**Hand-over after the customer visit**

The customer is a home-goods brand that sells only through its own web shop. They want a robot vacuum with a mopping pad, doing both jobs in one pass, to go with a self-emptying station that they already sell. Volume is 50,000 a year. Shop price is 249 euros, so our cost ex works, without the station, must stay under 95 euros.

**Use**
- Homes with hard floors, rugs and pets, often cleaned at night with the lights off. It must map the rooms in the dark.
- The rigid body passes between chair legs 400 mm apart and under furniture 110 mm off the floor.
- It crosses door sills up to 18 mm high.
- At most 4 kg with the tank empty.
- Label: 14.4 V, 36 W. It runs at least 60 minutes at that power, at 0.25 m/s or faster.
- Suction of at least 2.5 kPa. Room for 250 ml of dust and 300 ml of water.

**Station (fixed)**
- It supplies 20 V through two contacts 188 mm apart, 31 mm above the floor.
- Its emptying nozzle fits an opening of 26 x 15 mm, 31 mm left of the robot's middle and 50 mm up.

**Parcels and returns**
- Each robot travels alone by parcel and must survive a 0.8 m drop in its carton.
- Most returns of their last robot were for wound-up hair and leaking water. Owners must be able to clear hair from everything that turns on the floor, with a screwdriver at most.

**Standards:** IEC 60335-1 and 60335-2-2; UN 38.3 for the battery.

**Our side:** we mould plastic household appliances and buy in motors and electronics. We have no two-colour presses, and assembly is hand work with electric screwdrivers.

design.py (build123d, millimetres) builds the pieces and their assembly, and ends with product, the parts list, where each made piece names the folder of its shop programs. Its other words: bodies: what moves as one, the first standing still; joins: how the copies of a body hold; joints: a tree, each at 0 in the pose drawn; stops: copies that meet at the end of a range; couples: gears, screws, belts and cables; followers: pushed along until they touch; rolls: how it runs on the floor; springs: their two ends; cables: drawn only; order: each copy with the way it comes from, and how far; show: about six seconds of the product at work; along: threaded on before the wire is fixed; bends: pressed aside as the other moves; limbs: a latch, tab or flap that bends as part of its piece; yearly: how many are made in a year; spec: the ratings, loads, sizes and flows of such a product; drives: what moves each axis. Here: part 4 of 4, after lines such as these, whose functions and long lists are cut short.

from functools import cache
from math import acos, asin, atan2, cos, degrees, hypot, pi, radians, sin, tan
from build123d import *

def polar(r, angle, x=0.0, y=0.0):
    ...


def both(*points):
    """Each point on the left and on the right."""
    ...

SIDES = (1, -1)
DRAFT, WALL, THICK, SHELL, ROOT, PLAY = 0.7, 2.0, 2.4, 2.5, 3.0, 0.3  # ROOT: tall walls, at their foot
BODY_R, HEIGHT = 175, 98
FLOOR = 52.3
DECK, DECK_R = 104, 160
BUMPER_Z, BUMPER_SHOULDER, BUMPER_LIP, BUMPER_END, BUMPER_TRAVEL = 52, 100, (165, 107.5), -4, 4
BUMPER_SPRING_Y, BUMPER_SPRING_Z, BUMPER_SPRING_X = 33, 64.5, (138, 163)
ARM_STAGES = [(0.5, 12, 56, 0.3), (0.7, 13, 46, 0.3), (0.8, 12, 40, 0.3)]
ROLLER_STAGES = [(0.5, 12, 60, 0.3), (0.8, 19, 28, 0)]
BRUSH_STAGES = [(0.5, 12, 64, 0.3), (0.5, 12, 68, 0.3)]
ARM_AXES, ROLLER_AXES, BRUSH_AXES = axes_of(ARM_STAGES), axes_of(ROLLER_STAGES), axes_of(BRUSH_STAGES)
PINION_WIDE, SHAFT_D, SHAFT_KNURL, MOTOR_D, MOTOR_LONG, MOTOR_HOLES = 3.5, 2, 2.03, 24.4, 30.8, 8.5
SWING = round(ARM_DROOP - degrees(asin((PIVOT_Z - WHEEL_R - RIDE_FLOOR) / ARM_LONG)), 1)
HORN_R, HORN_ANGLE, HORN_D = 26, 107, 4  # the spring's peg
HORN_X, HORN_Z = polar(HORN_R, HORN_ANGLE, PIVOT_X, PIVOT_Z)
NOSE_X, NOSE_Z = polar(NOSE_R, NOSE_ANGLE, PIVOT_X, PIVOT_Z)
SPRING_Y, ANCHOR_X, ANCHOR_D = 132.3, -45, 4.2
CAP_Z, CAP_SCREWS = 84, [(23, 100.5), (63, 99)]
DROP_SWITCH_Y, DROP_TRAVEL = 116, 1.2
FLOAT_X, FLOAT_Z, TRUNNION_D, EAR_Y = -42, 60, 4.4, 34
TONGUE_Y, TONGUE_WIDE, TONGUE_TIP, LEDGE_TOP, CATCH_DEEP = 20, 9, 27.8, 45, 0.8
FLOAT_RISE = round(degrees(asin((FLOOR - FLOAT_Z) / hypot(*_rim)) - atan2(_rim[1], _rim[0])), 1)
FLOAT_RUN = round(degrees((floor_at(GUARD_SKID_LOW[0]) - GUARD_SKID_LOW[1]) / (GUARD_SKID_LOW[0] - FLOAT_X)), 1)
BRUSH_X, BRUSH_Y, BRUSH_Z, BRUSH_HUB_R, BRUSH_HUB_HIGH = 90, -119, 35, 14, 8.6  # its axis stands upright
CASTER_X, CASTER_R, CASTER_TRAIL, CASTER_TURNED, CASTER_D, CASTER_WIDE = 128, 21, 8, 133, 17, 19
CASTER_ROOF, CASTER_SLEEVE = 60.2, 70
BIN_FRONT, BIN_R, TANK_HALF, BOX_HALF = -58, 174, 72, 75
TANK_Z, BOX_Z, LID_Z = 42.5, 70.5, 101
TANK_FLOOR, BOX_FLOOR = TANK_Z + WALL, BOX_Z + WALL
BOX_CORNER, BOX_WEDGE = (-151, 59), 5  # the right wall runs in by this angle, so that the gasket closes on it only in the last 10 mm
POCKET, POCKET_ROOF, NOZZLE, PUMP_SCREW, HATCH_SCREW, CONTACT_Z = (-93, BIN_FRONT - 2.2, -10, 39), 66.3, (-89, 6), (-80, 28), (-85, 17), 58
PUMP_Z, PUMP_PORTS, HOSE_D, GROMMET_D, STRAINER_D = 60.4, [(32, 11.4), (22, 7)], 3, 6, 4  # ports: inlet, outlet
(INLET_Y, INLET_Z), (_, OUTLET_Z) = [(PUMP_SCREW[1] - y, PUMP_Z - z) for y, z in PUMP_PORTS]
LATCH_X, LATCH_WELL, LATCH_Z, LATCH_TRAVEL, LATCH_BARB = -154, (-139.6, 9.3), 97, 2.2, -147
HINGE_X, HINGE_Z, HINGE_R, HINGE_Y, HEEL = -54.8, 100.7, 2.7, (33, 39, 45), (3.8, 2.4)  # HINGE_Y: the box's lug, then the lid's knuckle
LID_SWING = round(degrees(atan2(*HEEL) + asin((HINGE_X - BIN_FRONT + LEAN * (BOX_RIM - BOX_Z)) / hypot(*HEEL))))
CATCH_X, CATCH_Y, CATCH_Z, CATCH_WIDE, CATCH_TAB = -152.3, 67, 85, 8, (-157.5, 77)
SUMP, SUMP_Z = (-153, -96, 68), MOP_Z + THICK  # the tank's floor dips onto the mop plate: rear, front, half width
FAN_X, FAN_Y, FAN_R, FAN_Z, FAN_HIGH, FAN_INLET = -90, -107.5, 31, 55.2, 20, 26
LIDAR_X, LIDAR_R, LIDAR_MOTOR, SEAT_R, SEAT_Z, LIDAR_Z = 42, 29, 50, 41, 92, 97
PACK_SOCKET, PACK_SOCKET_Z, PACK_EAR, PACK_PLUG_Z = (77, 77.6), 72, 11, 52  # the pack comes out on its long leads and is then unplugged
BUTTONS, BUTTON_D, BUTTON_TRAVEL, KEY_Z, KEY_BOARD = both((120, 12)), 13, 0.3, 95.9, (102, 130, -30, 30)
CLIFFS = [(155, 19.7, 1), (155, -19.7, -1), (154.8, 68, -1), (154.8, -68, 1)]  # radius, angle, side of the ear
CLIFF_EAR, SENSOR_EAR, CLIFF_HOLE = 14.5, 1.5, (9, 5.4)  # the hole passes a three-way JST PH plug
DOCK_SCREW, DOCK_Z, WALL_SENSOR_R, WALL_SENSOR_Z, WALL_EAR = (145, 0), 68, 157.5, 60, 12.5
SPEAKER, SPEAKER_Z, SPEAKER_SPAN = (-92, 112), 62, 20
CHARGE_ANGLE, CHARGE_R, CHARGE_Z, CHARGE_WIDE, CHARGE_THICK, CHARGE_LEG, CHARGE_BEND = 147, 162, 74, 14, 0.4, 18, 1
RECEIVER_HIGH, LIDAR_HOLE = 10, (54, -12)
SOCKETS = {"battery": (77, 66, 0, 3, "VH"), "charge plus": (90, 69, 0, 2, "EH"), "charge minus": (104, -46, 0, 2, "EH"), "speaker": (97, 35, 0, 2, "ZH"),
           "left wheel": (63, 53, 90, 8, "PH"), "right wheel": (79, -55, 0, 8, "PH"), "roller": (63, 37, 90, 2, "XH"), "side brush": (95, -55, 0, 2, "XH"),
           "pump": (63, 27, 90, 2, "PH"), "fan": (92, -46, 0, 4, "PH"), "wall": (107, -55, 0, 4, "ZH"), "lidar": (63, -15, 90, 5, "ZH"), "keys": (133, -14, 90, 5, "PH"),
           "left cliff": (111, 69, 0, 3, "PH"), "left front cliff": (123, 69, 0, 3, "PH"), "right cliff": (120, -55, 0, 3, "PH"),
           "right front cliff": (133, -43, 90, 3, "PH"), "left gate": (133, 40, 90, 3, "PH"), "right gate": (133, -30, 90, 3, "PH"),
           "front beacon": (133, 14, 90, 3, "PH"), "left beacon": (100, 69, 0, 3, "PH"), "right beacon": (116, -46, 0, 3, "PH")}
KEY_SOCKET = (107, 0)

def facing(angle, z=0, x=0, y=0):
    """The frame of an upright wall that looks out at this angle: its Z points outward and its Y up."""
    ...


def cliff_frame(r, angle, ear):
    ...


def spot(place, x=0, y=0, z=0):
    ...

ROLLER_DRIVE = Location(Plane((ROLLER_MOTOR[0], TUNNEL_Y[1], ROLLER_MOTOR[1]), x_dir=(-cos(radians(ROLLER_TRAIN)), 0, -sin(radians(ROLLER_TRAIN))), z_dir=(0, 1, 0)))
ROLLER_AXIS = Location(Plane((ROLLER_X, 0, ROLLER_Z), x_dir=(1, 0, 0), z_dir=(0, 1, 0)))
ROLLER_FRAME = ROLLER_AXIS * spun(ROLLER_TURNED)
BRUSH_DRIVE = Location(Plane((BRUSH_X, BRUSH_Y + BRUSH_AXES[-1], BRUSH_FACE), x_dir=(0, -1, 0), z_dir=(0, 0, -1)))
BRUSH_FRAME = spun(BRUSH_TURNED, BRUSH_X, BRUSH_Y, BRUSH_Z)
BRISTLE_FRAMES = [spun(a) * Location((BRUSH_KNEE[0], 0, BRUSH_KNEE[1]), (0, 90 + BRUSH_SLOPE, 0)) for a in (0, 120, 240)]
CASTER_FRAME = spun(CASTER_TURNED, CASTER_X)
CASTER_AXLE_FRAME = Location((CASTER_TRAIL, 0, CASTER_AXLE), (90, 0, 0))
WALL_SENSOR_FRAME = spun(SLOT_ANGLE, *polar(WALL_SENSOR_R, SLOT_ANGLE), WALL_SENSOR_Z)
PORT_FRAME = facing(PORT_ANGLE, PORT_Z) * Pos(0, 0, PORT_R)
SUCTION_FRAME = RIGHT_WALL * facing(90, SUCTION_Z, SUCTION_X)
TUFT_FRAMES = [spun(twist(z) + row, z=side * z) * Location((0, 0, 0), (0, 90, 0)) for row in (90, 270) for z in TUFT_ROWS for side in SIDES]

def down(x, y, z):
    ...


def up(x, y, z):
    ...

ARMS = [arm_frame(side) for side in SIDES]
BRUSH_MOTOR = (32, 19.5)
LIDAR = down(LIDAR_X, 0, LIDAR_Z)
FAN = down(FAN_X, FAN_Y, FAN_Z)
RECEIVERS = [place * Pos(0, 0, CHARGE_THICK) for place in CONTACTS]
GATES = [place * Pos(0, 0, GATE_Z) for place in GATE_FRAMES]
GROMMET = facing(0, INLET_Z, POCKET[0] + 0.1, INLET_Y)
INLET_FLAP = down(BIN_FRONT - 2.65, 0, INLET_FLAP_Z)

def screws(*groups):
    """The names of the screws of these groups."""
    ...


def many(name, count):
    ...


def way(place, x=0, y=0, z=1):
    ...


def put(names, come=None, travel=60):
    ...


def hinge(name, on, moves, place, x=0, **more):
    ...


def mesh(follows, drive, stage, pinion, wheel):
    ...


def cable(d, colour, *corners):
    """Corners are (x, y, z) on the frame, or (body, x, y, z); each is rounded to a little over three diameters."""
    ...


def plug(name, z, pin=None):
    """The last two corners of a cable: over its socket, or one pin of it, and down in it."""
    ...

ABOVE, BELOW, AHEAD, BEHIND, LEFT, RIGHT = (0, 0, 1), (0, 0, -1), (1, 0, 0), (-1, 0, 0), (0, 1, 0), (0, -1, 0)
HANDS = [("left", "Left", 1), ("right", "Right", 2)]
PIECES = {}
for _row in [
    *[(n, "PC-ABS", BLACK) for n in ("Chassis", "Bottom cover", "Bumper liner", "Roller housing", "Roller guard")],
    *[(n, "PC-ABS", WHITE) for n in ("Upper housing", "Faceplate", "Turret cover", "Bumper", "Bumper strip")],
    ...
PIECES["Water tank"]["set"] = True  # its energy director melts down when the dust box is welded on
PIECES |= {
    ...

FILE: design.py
    "Motor screw": {"bought": "ISO7045 M3x5"},  # with a thread-locking patch
    "Case screw": {"bought": "TAPPING 2.9x9.5"}, "Fan screw": {"bought": "TAPPING 2.9x13"}, "Ballast screw": {"bought": "TAPPING 2.9x19"},
    "Small screw": {"bought": "TAPPING 2.2x6.5"}, "Gearbox screw": {"bought": "TAPPING 2.2x16"}}

TUFTS = many("Tuft", len(TUFT_FRAMES))
BODIES = {
    "frame": ["Chassis-1"],
    "bumper": ["Bumper-1", "Bumper liner-1", "Bumper strip-1", "Front window-1", *screws("strip")],
    "caster": ["Caster body-1", "Caster stem-1", "Caster ring-1", "Caster axle-1"], "caster roller": ["Caster roller-1"],
    "side brush": ["Brush shaft gear-1", "Brush core-1", "Side brush-1", *many("Side bristles", 3), *screws("side brush")], "brush step gear": ["Brush step gear-1"],
    "brush rotor": ["Brush motor rotor-1", "Motor pinion-4"],
    "roller housing": ["Roller housing-1", "Roller gear case-1", "Roller gear lid-1", "Roller motor-1", "Short gear pin-1", "Roller guard-1", *many("Guard wire", 2),
                       "Floor lip-1", "Bearing cap-1", "Bearing outer ring-1", "Bellows-1", *screws("roller lid", "roller drive", "roller motor")],
    "roller": ["Roller tube-1", "Roller blades-1", "Drive plug-1", "Idle plug-1", "Idle pin-1", "Bearing inner ring-1", "Roller socket gear-1", *TUFTS],
    "roller step gear": ["Roller step gear-1"], "roller rotor": ["Roller motor rotor-1", "Motor pinion-3"],
    "bin": ["Water tank-1", "Dust box-1", "Latch spring-1", "Latch washer-1", "Fill plug-1", "Port flap-1", "Inlet flap-1", "Filter-1", "Filter seal-1", "Pump-1",
            "Pump hatch-1", "Tube grommet-1", "Strainer-1", "Tank contacts-1", "Mop plate-1", *many("Hook tape", 2), "Mop pad-1", "Rear skid-1", *many("Lid pin", 2),
            *many("Flap washer", 2), *screws("latch", "pump", "hatch", "flap", "skid")],
    "lid": ["Bin lid-1", "Lid seal-1"],
    "latch": ["Bin latch-1"], "impeller": ["Fan impeller-1"], "lidar head": ["Lidar head-1"]}
BIN_OUT, CATCH_SWING, FLAP_SWING = 120, 4.5, 70
JOINTS = [
    # The bumper also turns, and yields sideways by BUMPER_FLOAT, on the flanks of its guide windows; only its straight travel is a joint
    {"name": "bumper", "type": "slide", "on": "frame", "moves": "bumper", "at": [BODY_R, 0, BUMPER_SPRING_Z], "axis": BEHIND, "range": [0, BUMPER_TRAVEL]},
    hinge("caster swivel", "frame", "caster", down(CASTER_X, 0, CASTER_ROOF + 5)), hinge("caster roll", "caster", "caster roller", CASTER_FRAME * CASTER_AXLE_FRAME),
    hinge("side brush", "frame", "side brush", up(BRUSH_X, BRUSH_Y, FLOOR)), hinge("brush step gear", "frame", "brush step gear", BRUSH_DRIVE, BRUSH_AXES[0]),
    hinge("brush rotor", "frame", "brush rotor", BRUSH_DRIVE),
    hinge("roller float", "frame", "roller housing", facing(-90, FLOAT_Z, FLOAT_X), range=[0, FLOAT_RISE]),
    hinge("roller", "roller housing", "roller", ROLLER_AXIS), hinge("roller step gear", "roller housing", "roller step gear", ROLLER_DRIVE, ROLLER_AXES[0]),
    hinge("roller rotor", "roller housing", "roller rotor", ROLLER_DRIVE),
    {"name": "bin", "type": "slide", "on": "frame", "moves": "bin", "at": [BIN_FRONT, 0, BOX_Z], "axis": BEHIND, "range": [0, BIN_OUT], "after": {"latch": LATCH_TRAVEL},
     "comes_out": True},
    {"name": "latch", "type": "slide", "on": "bin", "moves": "latch", "at": [LATCH_X, 0, LATCH_Z], "axis": BELOW, "range": [0, LATCH_TRAVEL]},
    hinge("lid", "bin", "lid", facing(90, HINGE_Z, HINGE_X), range=[0, LID_SWING], holds_by=["Bin lid-1", "Dust box-1"],
          after={"latch": LATCH_TRAVEL, "bin": BIN_OUT, "left catch": CATCH_SWING, "right catch": CATCH_SWING}),
    hinge("fan", "frame", "impeller", FAN), hinge("lidar", "frame", "lidar head", LIDAR)]
LIMBS = [{"name": "inlet flap", "of": "Inlet flap-1", "box": [[-2, -27, -22], [1, 27, -1]], "at": list(spot(INLET_FLAP, -0.45, 0, -1)), "axis": LEFT, "range": [0, FLAP_SWING]},
         *[{"name": f"{hand} catch", "of": "Bin lid-1", "box": [[CATCH_TAB[0] - 1, y - CATCH_WIDE, CATCH_TAB[1] - 1], [BOX_CORNER[0] + 0.5, y + CATCH_WIDE, LID_Z - 1]],
            "at": [CATCH_X - 0.9, y, LID_Z - 1], "axis": LEFT, "range": [0, CATCH_SWING]} for hand, y in (("left", CATCH_Y), ("right", -CATCH_Y))]]
STOPS = [{"joint": "bumper", "at": at, "between": ["Bumper strip-1", "Chassis-1"]} for at in (0, BUMPER_TRAVEL)]
STOPS += [{"joint": "roller float", "at": 0, "between": ["Roller housing-1", "Chassis-1"]},
          {"joint": "roller float", "at": FLOAT_RISE, "between": ["Roller guard-1", "Chassis-1"]},
          {"joint": "latch", "at": 0, "between": ["Bin latch-1", "Latch washer-1"]}, {"joint": "latch", "at": LATCH_TRAVEL, "between": ["Bin latch-1", "Dust box-1"]},
          {"joint": "bin", "at": 0, "between": ["Water tank-1", "Chassis-1"]}, {"joint": "lid", "at": LID_SWING, "between": ["Bin lid-1", "Dust box-1"]}]
COUPLES = [mesh("brush step gear", "side brush", BRUSH_STAGES[1], "Brush step gear-1", "Brush shaft gear-1"),
           mesh("brush rotor", "brush step gear", BRUSH_STAGES[0], "Motor pinion-4", "Brush step gear-1"),
           mesh("roller step gear", "roller", ROLLER_STAGES[1], "Roller step gear-1", "Roller socket gear-1"),
           mesh("roller rotor", "roller step gear", ROLLER_STAGES[0], "Motor pinion-3", "Roller step gear-1")]
# Ratings at the joint: the motor's torque (rated; and at the driver's current limit, or stalled) times the ratio, less a tenth for each stage
DRIVES = [{"joint": "side brush", "by": ["Brush motor-1", "Brush motor rotor-1"], "rated": 0.035, "peak": 0.15, "speed": 1200},
          {"joint": "roller", "by": ["Roller motor-1", "Roller motor rotor-1"], "rated": 0.045, "peak": 0.11, "speed": 6600},
          {"joint": "fan", "by": ["Fan-1", "Fan impeller-1"], "rated": 0.0064, "peak": 0.012, "speed": 132000},
          {"joint": "lidar", "by": ["Lidar-1", "Lidar head-1"], "rated": 0.004, "peak": 0.015, "speed": 1800}]
JOINS = [["Front window-1", "Bumper-1", "glue"], ["Bumper liner-1", "Bumper-1", "weld"], ["Tank contacts-1", "Water tank-1", "glue"],
         ["Faceplate-1", "Upper housing-1", "snap"], ["Turret plate-1", "Turret cover-1", "glue"],
         ["Caster stem-1", "Caster body-1", "press"], ["Caster axle-1", "Caster body-1", "press"],
         ["Motor pinion-3", "Roller motor rotor-1", "press"], ["Motor pinion-4", "Brush motor rotor-1", "press"],
         ["Roller blades-1", "Roller tube-1", "overmould"], ["Drive plug-1", "Roller tube-1", "glue"], ["Idle plug-1", "Roller tube-1", "glue"],
         ["Idle pin-1", "Idle plug-1", "press"],
         ["Bearing inner ring-1", "Idle pin-1", "press"], ["Bearing outer ring-1", "Bearing cap-1", "press"], ["Roller guard-1", "Roller housing-1", "snap"],
         ["Bellows-1", "Roller housing-1", "press"], ["Floor lip-1", "Roller guard-1", "glue"], ["Inlet flap-1", "Dust box-1", "press"],
         ["Tube grommet-1", "Water tank-1", "press"], ["Strainer-1", "Tube grommet-1", "press"], *[[name, "Dust box-1", "press"] for name in many("Lid pin", 2)],
         ["Dust box-1", "Water tank-1", "weld"], ["Fill plug-1", "Dust box-1", "press"], ["Mop plate-1", "Water tank-1", "snap"],
         ["Duct gasket-1", "Fan duct-1", "glue"], ["Fan ring-1", "Fan duct-1", "glue"],
         ["Lid seal-1", "Bin lid-1", "glue"], ["Filter seal-1", "Filter-1", "glue"],
         *[[name, "Roller guard-1", "glue"] for name in many("Guard wire", 2)],
         *[["Side brush-1", name, "overmould"] for name in ("Brush core-1", *many("Side bristles", 3))],
         *[[name, "Mop plate-1", "glue"] for name in many("Hook tape", 2)],
         ["Battery plug-1", "Battery socket-1", "press"],  # it is held by the connector's own catch
         *[[name, "Roller tube-1", "press"] for name in TUFTS],  # each tuft's wire anchor bites into its hole
         *[[name, "Mop pad-1", "sew"] for name in many("Hook tape", 2)]]
COILS = [{"copy": "Latch spring-1", "from": ["bin", [LATCH_X, 0, BOX_FLOOR]], "to": ["latch", [LATCH_X, 0, LATCH_Z]]}]
FOLLOWERS, MODULES = [], []
for (hand, Hand, n), side, arm in zip(HANDS, SIDES, ARMS):
    case, outward, inward = f"{Hand} arm case-1", (0, side, 0), (0, -side, 0)
    pins = many("Long gear pin", 4)[n - 1::2]
    on_axis = lambda s: facing(90, spot(arm, s)[2], *spot(arm, s)[:2])
    BODIES |= {f"{hand} arm": [case, f"{Hand} arm lid-1", f"Wheel motor-{n}", *pins, *screws(f"{hand} lid", f"{hand} motor")],
               f"{hand} wheel": [f"Wheel gear-{n}", f"Wheel hub-{n}", f"Tyre-{n}", *screws(f"{hand} wheel")], f"{hand} second gear": [f"Second gear-{n}"],
               f"{hand} first gear": [f"First gear-{n}"],
               f"{hand} rotor": [f"Wheel motor rotor-{n}", f"Motor pinion-{n}"], f"{hand} drop plunger": [f"Drop switch plunger-{n}"],
               f"{hand} button": [f"Button-{n}", f"Key plunger-{n}"]}
    # The arm hangs on its spring while the robot is lifted; on the floor the weight folds it to its upper stop
    JOINTS += [hinge(f"{hand} arm", "frame", f"{hand} arm", on_axis(0), range=[0, SWING]),
               *[hinge(f"{hand} {part}", f"{hand} arm", f"{hand} {part}", on_axis(s))
                 for part, s in zip(("rotor", "first gear", "second gear", "wheel"), (0, *ARM_AXES))],
               {"name": f"{hand} drop switch", "type": "slide", "on": "frame", "moves": f"{hand} drop plunger", "at": [NOSE_X, side * DROP_SWITCH_Y, CAP_Z - 4],
                "axis": BELOW, "range": [0, DROP_TRAVEL]},
               # The switch's plunger stays behind while the button rises through its play
               {"name": f"{hand} button", "type": "slide", "on": "frame", "moves": f"{hand} button", "at": [*BUTTONS[n - 1], DECK], "axis": BELOW,
                "range": [-PLAY, BUTTON_TRAVEL]}]
    STOPS += [{"joint": f"{hand} arm", "at": 0, "between": [case, f"{Hand} pivot cap-1"]}, {"joint": f"{hand} arm", "at": SWING, "between": [case, "Chassis-1"]},
              {"joint": f"{hand} button", "at": -PLAY, "between": [f"Button-{n}", "Upper housing-1"]},
              {"joint": f"{hand} button", "at": BUTTON_TRAVEL, "between": [f"Key plunger-{n}", f"Key switch-{n}"]}]
    COUPLES += [mesh(f"{hand} second gear", f"{hand} wheel", ARM_STAGES[2], f"Second gear-{n}", f"Wheel gear-{n}"),
                mesh(f"{hand} first gear", f"{hand} second gear", ARM_STAGES[1], f"First gear-{n}", f"Second gear-{n}"),
                mesh(f"{hand} rotor", f"{hand} first gear", ARM_STAGES[0], f"Motor pinion-{n}", f"First gear-{n}")]
    FOLLOWERS += [{"joint": f"{hand} drop switch", "between": [f"Drop switch plunger-{n}", case], "toward": 1}]
    DRIVES += [{"joint": f"{hand} wheel", "by": [f"Wheel motor-{n}", f"Wheel motor rotor-{n}"], "rated": 0.2, "peak": 0.7, "speed": 490}]
    JOINS += [[f"Motor pinion-{n}", f"Wheel motor rotor-{n}", "press"], [f"Tyre-{n}", f"Wheel hub-{n}", "press"],
              [f"Pivot pin-{n}", "Chassis-1", "press"], [f"Key switch-{n}", "Key board-1", "solder"]]
    COILS += [{"copy": f"Wheel spring-{n}", "from": ["frame", [ANCHOR_X + ANCHOR_D / 2 - 0.1, side * SPRING_Y, HORN_Z]],
               "to": [f"{hand} arm", [HORN_X - HORN_D / 2, side * SPRING_Y, HORN_Z]]},
              {"copy": f"Bumper spring-{n}", **{end: [body, [x, side * BUMPER_SPRING_Y, BUMPER_SPRING_Z]]
                  for end, body, x in zip(("from", "to"), ("frame", "bumper"), BUMPER_SPRING_X)}}]
    MODULES += [{"group": f"{hand} wheel", "steps": [put(f"Wheel hub-{n}"), put(f"Tyre-{n}", outward, 25)]},
                {"group": f"{hand} arm", "steps": [
                    put(case), put([f"Wheel motor-{n}", f"Wheel motor rotor-{n}"], inward, 45), put(screws(f"{hand} motor"), outward, 25),
                    put(f"Motor pinion-{n}", outward, 20), put(pins, outward, 25),
                    put(f"First gear-{n}", outward, 25), put(f"Wheel gear-{n}", outward, 35), put(f"Second gear-{n}", outward, 25), put(f"{Hand} arm lid-1", outward, 20),
                    put(screws(f"{hand} lid"), outward, 20),
                    put(f"@{hand} wheel", inward, 45), put(screws(f"{hand} wheel"), inward, 45)]},
                {"group": f"{hand} cap", "steps": [put(f"{Hand} pivot cap-1"), put([f"Drop switch-{n}", f"Drop switch plunger-{n}"], BELOW, 20),
                    put(screws("drop switches")[n - 1], BELOW, 20)]}]

ORDER = [
    *MODULES,
    {"group": "brush drive", "steps": [
        put("Brush gear case-1"), put(["Brush motor-1", "Brush motor rotor-1"], ABOVE, 25), put(screws("brush motor"), BELOW, 20), put("Motor pinion-4", BELOW, 20),
        put("Short gear pin-2", BELOW, 20),
        put("Brush step gear-1", BELOW, 20), put("Brush shaft gear-1", BELOW, 20), put("Brush gear lid-1", BELOW, 30), put(screws("brush lid"), BELOW, 30)]},
    {"group": "roller drive", "steps": [
        put("Roller gear case-1"), put(["Roller motor-1", "Roller motor rotor-1"], RIGHT, 25), put(screws("roller motor"), LEFT, 20), put("Motor pinion-3", LEFT, 20),
        put("Short gear pin-1", LEFT, 20),
        put("Roller socket gear-1", LEFT, 25), put("Roller step gear-1", LEFT, 20), put("Roller gear lid-1", LEFT, 20), put(screws("roller lid"), LEFT, 20)]},
    {"group": "roller module", "steps": [put("Roller housing-1"), put("@roller drive", LEFT, 45), put(screws("roller drive"), LEFT, 25), put("Bellows-1", BEHIND, 20)]},
    {"group": "bearing cap", "steps": [put("Bearing cap-1"), put(["Bearing outer ring-1", "Bearing inner ring-1"], LEFT, 10)]},
    {"group": "roller", "steps": [
        put("Roller tube-1"), {"put": ["Roller blades-1"], "in_place": "poured"}, *[put(name, way(ROLLER_FRAME * place), 20) for name, place in zip(TUFTS, TUFT_FRAMES)],
        put("Drive plug-1", LEFT, 15), put("Idle plug-1", RIGHT, 15), put("Idle pin-1", RIGHT, 20), put("@bearing cap", RIGHT, 15)]},
    {"group": "guard", "steps": [put("Roller guard-1"), put("Floor lip-1", BELOW, 15), put(many("Guard wire", 2), BELOW, 15)]},
    # The bristles lie in the mould with the core, and the brush is injected over both
    {"group": "side brush", "steps": [put("Brush core-1"), {"put": ["Side brush-1"], "in_place": "poured"},
        *[put(name, way(BRUSH_FRAME * place), 15) for name, place in zip(many("Side bristles", 3), BRISTLE_FRAMES)]]},
    {"group": "caster", "steps": [put("Caster body-1"), put("Caster roller-1", BELOW, 25), put("Caster axle-1", way(CASTER_FRAME * CASTER_AXLE_FRAME), 40),
        put("Caster stem-1", ABOVE, 15), put("Caster ring-1", ABOVE, 10)]},
    {"group": "duct", "steps": [put("Fan duct-1"), put("Fan ring-1", BELOW, 10), put("Duct gasket-1", way(SUCTION_FRAME), 10)]},
    {"group": "bumper", "steps": [put("Bumper-1"), put("Front window-1", BEHIND, 20), put("Bumper liner-1", BELOW), put(many("Bumper spring", 2), BEHIND, 20)]},
    {"group": "key board", "steps": [put("Key board-1"), *[put([f"Key switch-{n}", f"Key plunger-{n}"], ABOVE, 10) for n in (1, 2)]]},
    {"group": "top", "steps": [
        put("Upper housing-1"), put(many("Button", 2), BELOW), put("@key board", BELOW), put(screws("keys"), BELOW), put(["Lidar-1", "Lidar head-1"], ABOVE, 40),
        put(screws("lidar"), ABOVE, 40),
        put("Turret cover-1", ABOVE, 30), put(screws("turret"), BELOW), put("Turret plate-1", ABOVE, 10)]},
    {"group": "mop", "steps": [put("Mop plate-1"), put(many("Hook tape", 2), BELOW, 10), put("Mop pad-1", BELOW, 10)]},
    {"group": "filter", "steps": [put("Filter-1"), put("Filter seal-1", way(SUCTION_FRAME, z=-1), 10)]},
    {"group": "lid", "steps": [put("Bin lid-1"), put("Lid seal-1", BELOW, 30)]},
    {"group": "bin", "steps": [
        put("Water tank-1"), put("Dust box-1", ABOVE, 10),  # the weld is tried for leaks before anything else goes in
        {"put": ["Tube grommet-1"], "path": [[7, 0, 0], [0, 0, -20]]}, {"put": ["Strainer-1"], "path": [[16, 0, 0], [0, 0, -20]]}, put("Tank contacts-1", BELOW, 30),
        put("Pump-1", BELOW, 30), put(screws("pump"), BELOW, 30), put("Pump hatch-1", BELOW, 10), put(screws("hatch"), BELOW, 20),
        put("Latch spring-1", ABOVE, 35), put("Bin latch-1", ABOVE, 25), put("Latch washer-1", ABOVE, 15), put(screws("latch"), ABOVE, 25),
        put("Port flap-1", way(PORT_FRAME), 10), put(many("Flap washer", 2), way(PORT_FRAME), 10), put(screws("flap"), way(PORT_FRAME), 15),
        put("@filter", ABOVE, 35), put("Inlet flap-1", ABOVE, 35), put("@lid", ABOVE, 35), put("Lid pin-1", LEFT, 40), put("Lid pin-2", RIGHT, 40),
        put("Fill plug-1", ABOVE, 25), put("Rear skid-1", BELOW, 10), put(screws("skid"), BELOW, 20)]},
    put("Chassis-1"), put(many("Charging contact", 2), ABOVE), put(many("Rear receiver", 2), ABOVE), put(screws("contacts"), ABOVE),
    put(["Fan-1", "Fan impeller-1"], ABOVE), put("@duct", ABOVE),
    put(screws("fan"), ABOVE),
    put([*many("Light gate", 2), "Dock receiver-1", "Tank socket-1", "Battery socket-1", "Speaker-1"], ABOVE), put(many("Cliff sensor", 4), BELOW, 20),
    put(screws("cliffs"), BELOW, 20), put("@caster", BELOW, 45),
    put("@left arm", ABOVE, 110), put("@right arm", ABOVE, 110), put("Pivot pin-1", LEFT, 40), put("Pivot pin-2", RIGHT, 40), put("Wall sensor-1", ABOVE),
    put(screws("sensors"), ABOVE),
    put("@roller module", ABOVE, 70), put(many("Roller keeper", 2), ABOVE), put(screws("keepers"), ABOVE), put("@left cap", ABOVE), put("@right cap", ABOVE),
    put(screws("caps"), ABOVE), put(many("Wheel spring", 2), ABOVE, 30),
    put("@brush drive", ABOVE, 70), put(screws("brush drive"), ABOVE), *[put(name, ABOVE) for name in many("Ballast plate", 3)], put(screws("ballast"), ABOVE),
    put("Main board-1", ABOVE), put(screws("board"), ABOVE),
    put("@bin", BEHIND, 130),
    # The leads of lidar and keys are plugged in while the top is held 70 mm up; their loops then lie down on the board
    put("@top", ABOVE, 70), put(screws("housing"), ABOVE), put("@bumper", AHEAD, 190), put("Bumper strip-1", BELOW), put(screws("strip"), BELOW),
    put("Faceplate-1", ABOVE, 40), put("Battery plug-1", BELOW, 30), put("Battery-1", BELOW, 70), put("Bottom cover-1", BELOW), put(screws("cover"), BELOW),
    {"put": ["@roller"], "path": [[0, -5.2, 0], [0, 0, -75]]},
    {"put": ["@guard"], "turn": {"at": [TONGUE_TIP, 0, LEDGE_TOP + 0.1], "axis": RIGHT, "angle": 15}, "path": [[2, 0, 0], [0, 0, -60]]},
    put("@side brush", BELOW, 30), put(screws("side brush"), BELOW), put("@mop", BELOW, 20)]

# Rails: pack 14.4 V, 5 A fuse (protection board and thermistor in the pack). Dock 20 V 1.2 A, through the two rear contacts, into the stand-alone charger U2
# (BQ24610, 1 A, 16.8 V); it needs no controller, revives a flat pack, and the dock feeds the electronics meanwhile.
# Standby: U3 feeds only the keys. A key or the dock wakes U4 (TPS5430, 5 V 2 A: lidar, pump, amplifier), and the controller then holds it on or lets it go; so the
# robot is shipped and left off. 3.3 V 0.8 A from U5 for controller, radio, gyro, encoders and sensors. Q6 switches the lidar's 5 V.
# Motor rail: the pack through Q2, which is off in reset and which either key cuts without the controller.
# Wheel motors: DRV8870 U8 and U9, limited to 1 A and pulsed to 12 V; eight-way sockets, which also take the Hall encoders and the wheel-drop switches.
# Roller motor: DRV8870 U10; side brush: DRV8870 U11; both have a current limit and a shunt that the controller reads, and reverse out of a tangle.
# Pump: Q7, through the spring-pin connector; the controller finds the bin by the pump's winding, and runs neither fan nor drives without it.
# Lidar motor: Q8, in the lidar's five cores. Fan: its own driver, on the motor rail, with speed input and tacho.
# Speaker: U12. Four cliff sensors, two light gates and three dock receivers (one ahead, two behind for backing in): three cores each; wall sensor: four.
# A stall, or a wheel that hangs for over 2 s (longer than it does on a sill), stops the drives; a cliff, the bumper or a jolt of the turret that the gyro feels
RED, DARK, PALE, HOSE, LANE = "red plastic", "black plastic", "white plastic", "clear", 95
CORES = [RED, DARK, PALE, "yellow plastic", "blue plastic"]
CLIFF_HOLES = [spot(cliff_frame(*c))[:2] for c in CLIFFS]
LUGS = both(polar(CHARGE_R - 4.6, CHARGE_ANGLE - 1.7))
EYES = [spot(place, 4.5, -5.5 * side, RECEIVER_HIGH - 2) for place, side in zip(RECEIVERS, SIDES)]
CABLES = [
    # The pack's 120 mm leads lie along the bay's front corner
    *[cable(1.4, colour, *corners) for pin, colour, (lane, z) in ((1, RED, (93.6, 43.3)), (2, PALE, (95.2, 44.8)), (3, DARK, (95.4, 46.3)))
      for x, y in [(plug("battery", 0, pin)[0][0], PACK_SOCKET[1])]
      for corners in ([(92.8, -30, 45.2), (lane, -20, z), (lane, y, z), (x, y, z), (x, y, PACK_PLUG_Z)],
                      [(x, y, PACK_SOCKET_Z + SENSOR_EAR), (x, y, 90), *plug("battery", 90, pin)])],
    cable(1.4, RED, (*LUGS[0], CHARGE_Z + CHARGE_THICK), (*LUGS[0], 82), (-120, 92, LANE), (90, 92, LANE), *plug("charge plus", LANE)),
    cable(1.4, DARK, (*LUGS[1], CHARGE_Z + CHARGE_THICK), (*LUGS[1], 82), (-124, -95.5, 101.5), (-55, -95.5, 101.5), (-40, -95.5, LANE), (104, -95.5, LANE),
          *plug("charge minus", LANE)),
    cable(1.6, DARK, EYES[0], (-128, 94, 88), (-116, 89.6, 98), (100, 89.6, 98), *plug("left beacon", 98)),
    cable(1.6, DARK, EYES[1], (-130, -95, 90), (-122, -97.4, 101.5), (-55, -97.4, 101.5), (-40, -97.4, 97), (116, -97.4, 97), *plug("right beacon", 97)),
    *[cable(1, colour, (SPEAKER[0] + s * 2, 97, SPEAKER_Z + 2.5), (SPEAKER[0] + s * 2, 97, LANE), (-70, 96 - s, LANE), (SOCKETS["speaker"][0] - s, 96 - s, LANE),
            (SOCKETS["speaker"][0] - s, 60, 91), *plug("speaker", 91, pin)) for s, pin, colour in ((1, 1, RED), (-1, 2, DARK))],
    *[cable(1.1, colour, (-63.5, y, FAN_Z + FAN_HIGH), (-63.5, y, LANE - 2), (-40, y + 6, LANE - 2), (87 + 2 * pin, y + 6, LANE - 2), *plug("fan", LANE - 2, pin))
      for pin, colour in enumerate(CORES[:4], 1) for y in [-95.5 - 1.2 * pin]],
    # Service loops of about 170 mm
    *[cable(0.9, colour, (LIDAR_HOLE[0], LIDAR_HOLE[1] + s, LIDAR_Z - 3), (LIDAR_HOLE[0], LIDAR_HOLE[1] + s, 87.5), (116 + s, LIDAR_HOLE[1] + s, 87.5),
            (116 + s, -34 - s, 87), (78 - s, -34 - s, 86), (72, plug("lidar", 0, pin)[0][1], 85.5), *plug("lidar", 85.5, pin))
      for pin, colour in enumerate(CORES, 1) for s in [1.2 * (pin - 3)]],
    *[cable(0.9, colour, (KEY_SOCKET[0], y, KEY_Z), (KEY_SOCKET[0], y, 89), (90 - s, y, 89), (90 - s, 46 + s, 89), (125 + s, 46 + s, 89),
            (125 + s, plug("keys", 0, pin)[0][1], 90), *plug("keys", 90, pin))
      for pin, colour in enumerate(CORES, 1) for s, y in [(1.2 * (3 - pin), KEY_SOCKET[1] + 2 * pin - 6)]],
    cable(1.6, DARK, (153.5, 14, DOCK_Z + 13), (153.5, 14, 88), *plug("front beacon", 88)),
    cable(1.8, DARK, (*spot(WALL_SENSOR_FRAME)[:2], WALL_SENSOR_Z + 25), (*spot(WALL_SENSOR_FRAME)[:2], 91), (50, -147, 91), (107, -105, 91), *plug("wall", 91)),
    *[cable(1.6, DARK, (*hole, FLOOR), (*hole, 86), *by, *plug(name, 86))
      for hole, name, by in zip(CLIFF_HOLES, ("left front cliff", "right front cliff", "left cliff", "right cliff"), ([], [], [(111, 100, 86)], [(120, -95, 86)]))],
    *[cable(1.6, DARK, (x, y, z), (x, y, 90), *plug(f"{hand} gate", 90))
      for hand, side, place in zip(("left", "right"), SIDES, GATES) for x, y, z in [spot(place, 8.5, -6.8 * side, 8.5)]]]
for hand, side, arm in zip(("left", "right"), SIDES, ARMS):
    CABLES += [cable(2.6, DARK, (f"{hand} arm", *spot(arm, -10.5, 0, -MOTOR_LONG - 4.7)), (65, side * 89.5, 84), *plug(f"{hand} wheel", 96, 3.5)),
               cable(1.4, PALE, (NOSE_X + 7, side * DROP_SWITCH_Y, 80), (71.5, side * DROP_SWITCH_Y, 80), (71.5, side * 84, 91), *plug(f"{hand} wheel", 91, 7.5))]
for s, pin, colour in ((1, 1, RED), (-1, 2, DARK)):
    (x, y, z), tag = spot(ROLLER_DRIVE, 0, 9 * s, -MOTOR_LONG - 3.5), spot(BRUSH_DRIVE, -1, 9 * s, -BRUSH_MOTOR[1] - 3)
    lead, tail, under = PUMP_SCREW[0] + 10 - 2 * s, PUMP_SCREW[1] + 6, POCKET_ROOF - 1.4
    CABLES += [cable(1.2, colour, ("roller housing", x, y, z), ("roller housing", x, y - 4, z), ("roller housing", x, y - 4, 89 if z > 75 else 86), (12, 48 - s, 87),
                     *plug("roller", 87, pin)),
               cable(1, colour, tag, (tag[0], -70, tag[2]), *plug("side brush", tag[2], pin)),
               cable(0.9, colour, (-51, 6, 63.5 + s), (-51, 12, 63.5 + s), (-53, 33.5, 63.5 + s), (-53, 33.5 - s, 72), (-44, 47 - s, 74), (-44, 47 - s, 95),
                     (-20, 34.5 - s, 92), (-4, 34.5 - s, 86), (40, 34.5 - s, 86), *plug("pump", 86, pin)),
               cable(0.9, colour, *[("bin", *p) for p in ((lead, tail, PUMP_Z - 3), (lead, tail + 3, PUMP_Z - 3), (lead, tail + 3, under), (lead, 4.5 - 1.5 * s, under),
                   (BIN_FRONT - 4.1, 4.5 - 1.5 * s, under))])]
# Silicone tubes: from the sump's rear to the strainer, on into the pump, and from the pump to the hole above the mop
CABLES += [cable(HOSE_D, HOSE, *[("bin", *p) for p in ((SUMP[0] + 8, INLET_Y, SUMP_Z + WALL + HOSE_D / 2), (-114, INLET_Y, INLET_Z), spot(GROMMET, z=-10))]),
           cable(HOSE_D, HOSE, *[("bin", *p) for p in (spot(GROMMET, z=3), (PUMP_SCREW[0] + 1, INLET_Y, INLET_Z))]),
           cable(HOSE_D, HOSE, *[("bin", *p) for p in ((PUMP_SCREW[0] + 1, NOZZLE[1], OUTLET_Z), (*NOZZLE, OUTLET_Z), (*NOZZLE, TANK_Z))])]

product = {
    "name": "Hygse robot vacuum with mopping pad",
    "yearly": 50000,
    "pieces": PIECES, "bodies": BODIES, "joins": JOINS, "joints": JOINTS, "stops": STOPS, "couples": COUPLES, "followers": FOLLOWERS, "drives": DRIVES, "springs": COILS,
    "limbs": LIMBS, "order": ORDER,
    "bends": [["Bellows-1", "Dust box-1"], ["Bellows-1", "Water tank-1"]],
    "rolls": {"along": [1, 0, 0], "wheels": [["left wheel", "Tyre-1"], ["right wheel", "Tyre-2"]]},
    "cables": CABLES,
    "show": [{"move": {"left arm": SWING, "right arm": SWING, "roller float": FLOAT_RUN}, "seconds": 1},
             {"move": {"left arm": 0, "right arm": 0, "roller float": 0, "inlet flap": FLAP_SWING, "caster swivel": 180 - CASTER_TURNED}, "seconds": 0.8},
             {"move": {"roll": 400, "roller": 1440, "side brush": -1080, "lidar": 1080, "fan": -3600, "caster roll": 2700}, "seconds": 3, "steady": True},
             {"move": {"bumper": BUMPER_TRAVEL}, "seconds": 0.4}, {"move": {"bumper": 0}, "seconds": 0.4}],
    "spec": {"size": [2 * BODY_R, 2 * BODY_R, None], "grams": 3400, "volts": 14.4, "watts": 36,
             "flows": [{"of": "air", "in": [-10, 0, 76], "out": [FAN_X + 19, FAN_Y - 38, FAN_Z + 10], "open": {"inlet flap": FLAP_SWING}, "bore": 12}]},
}
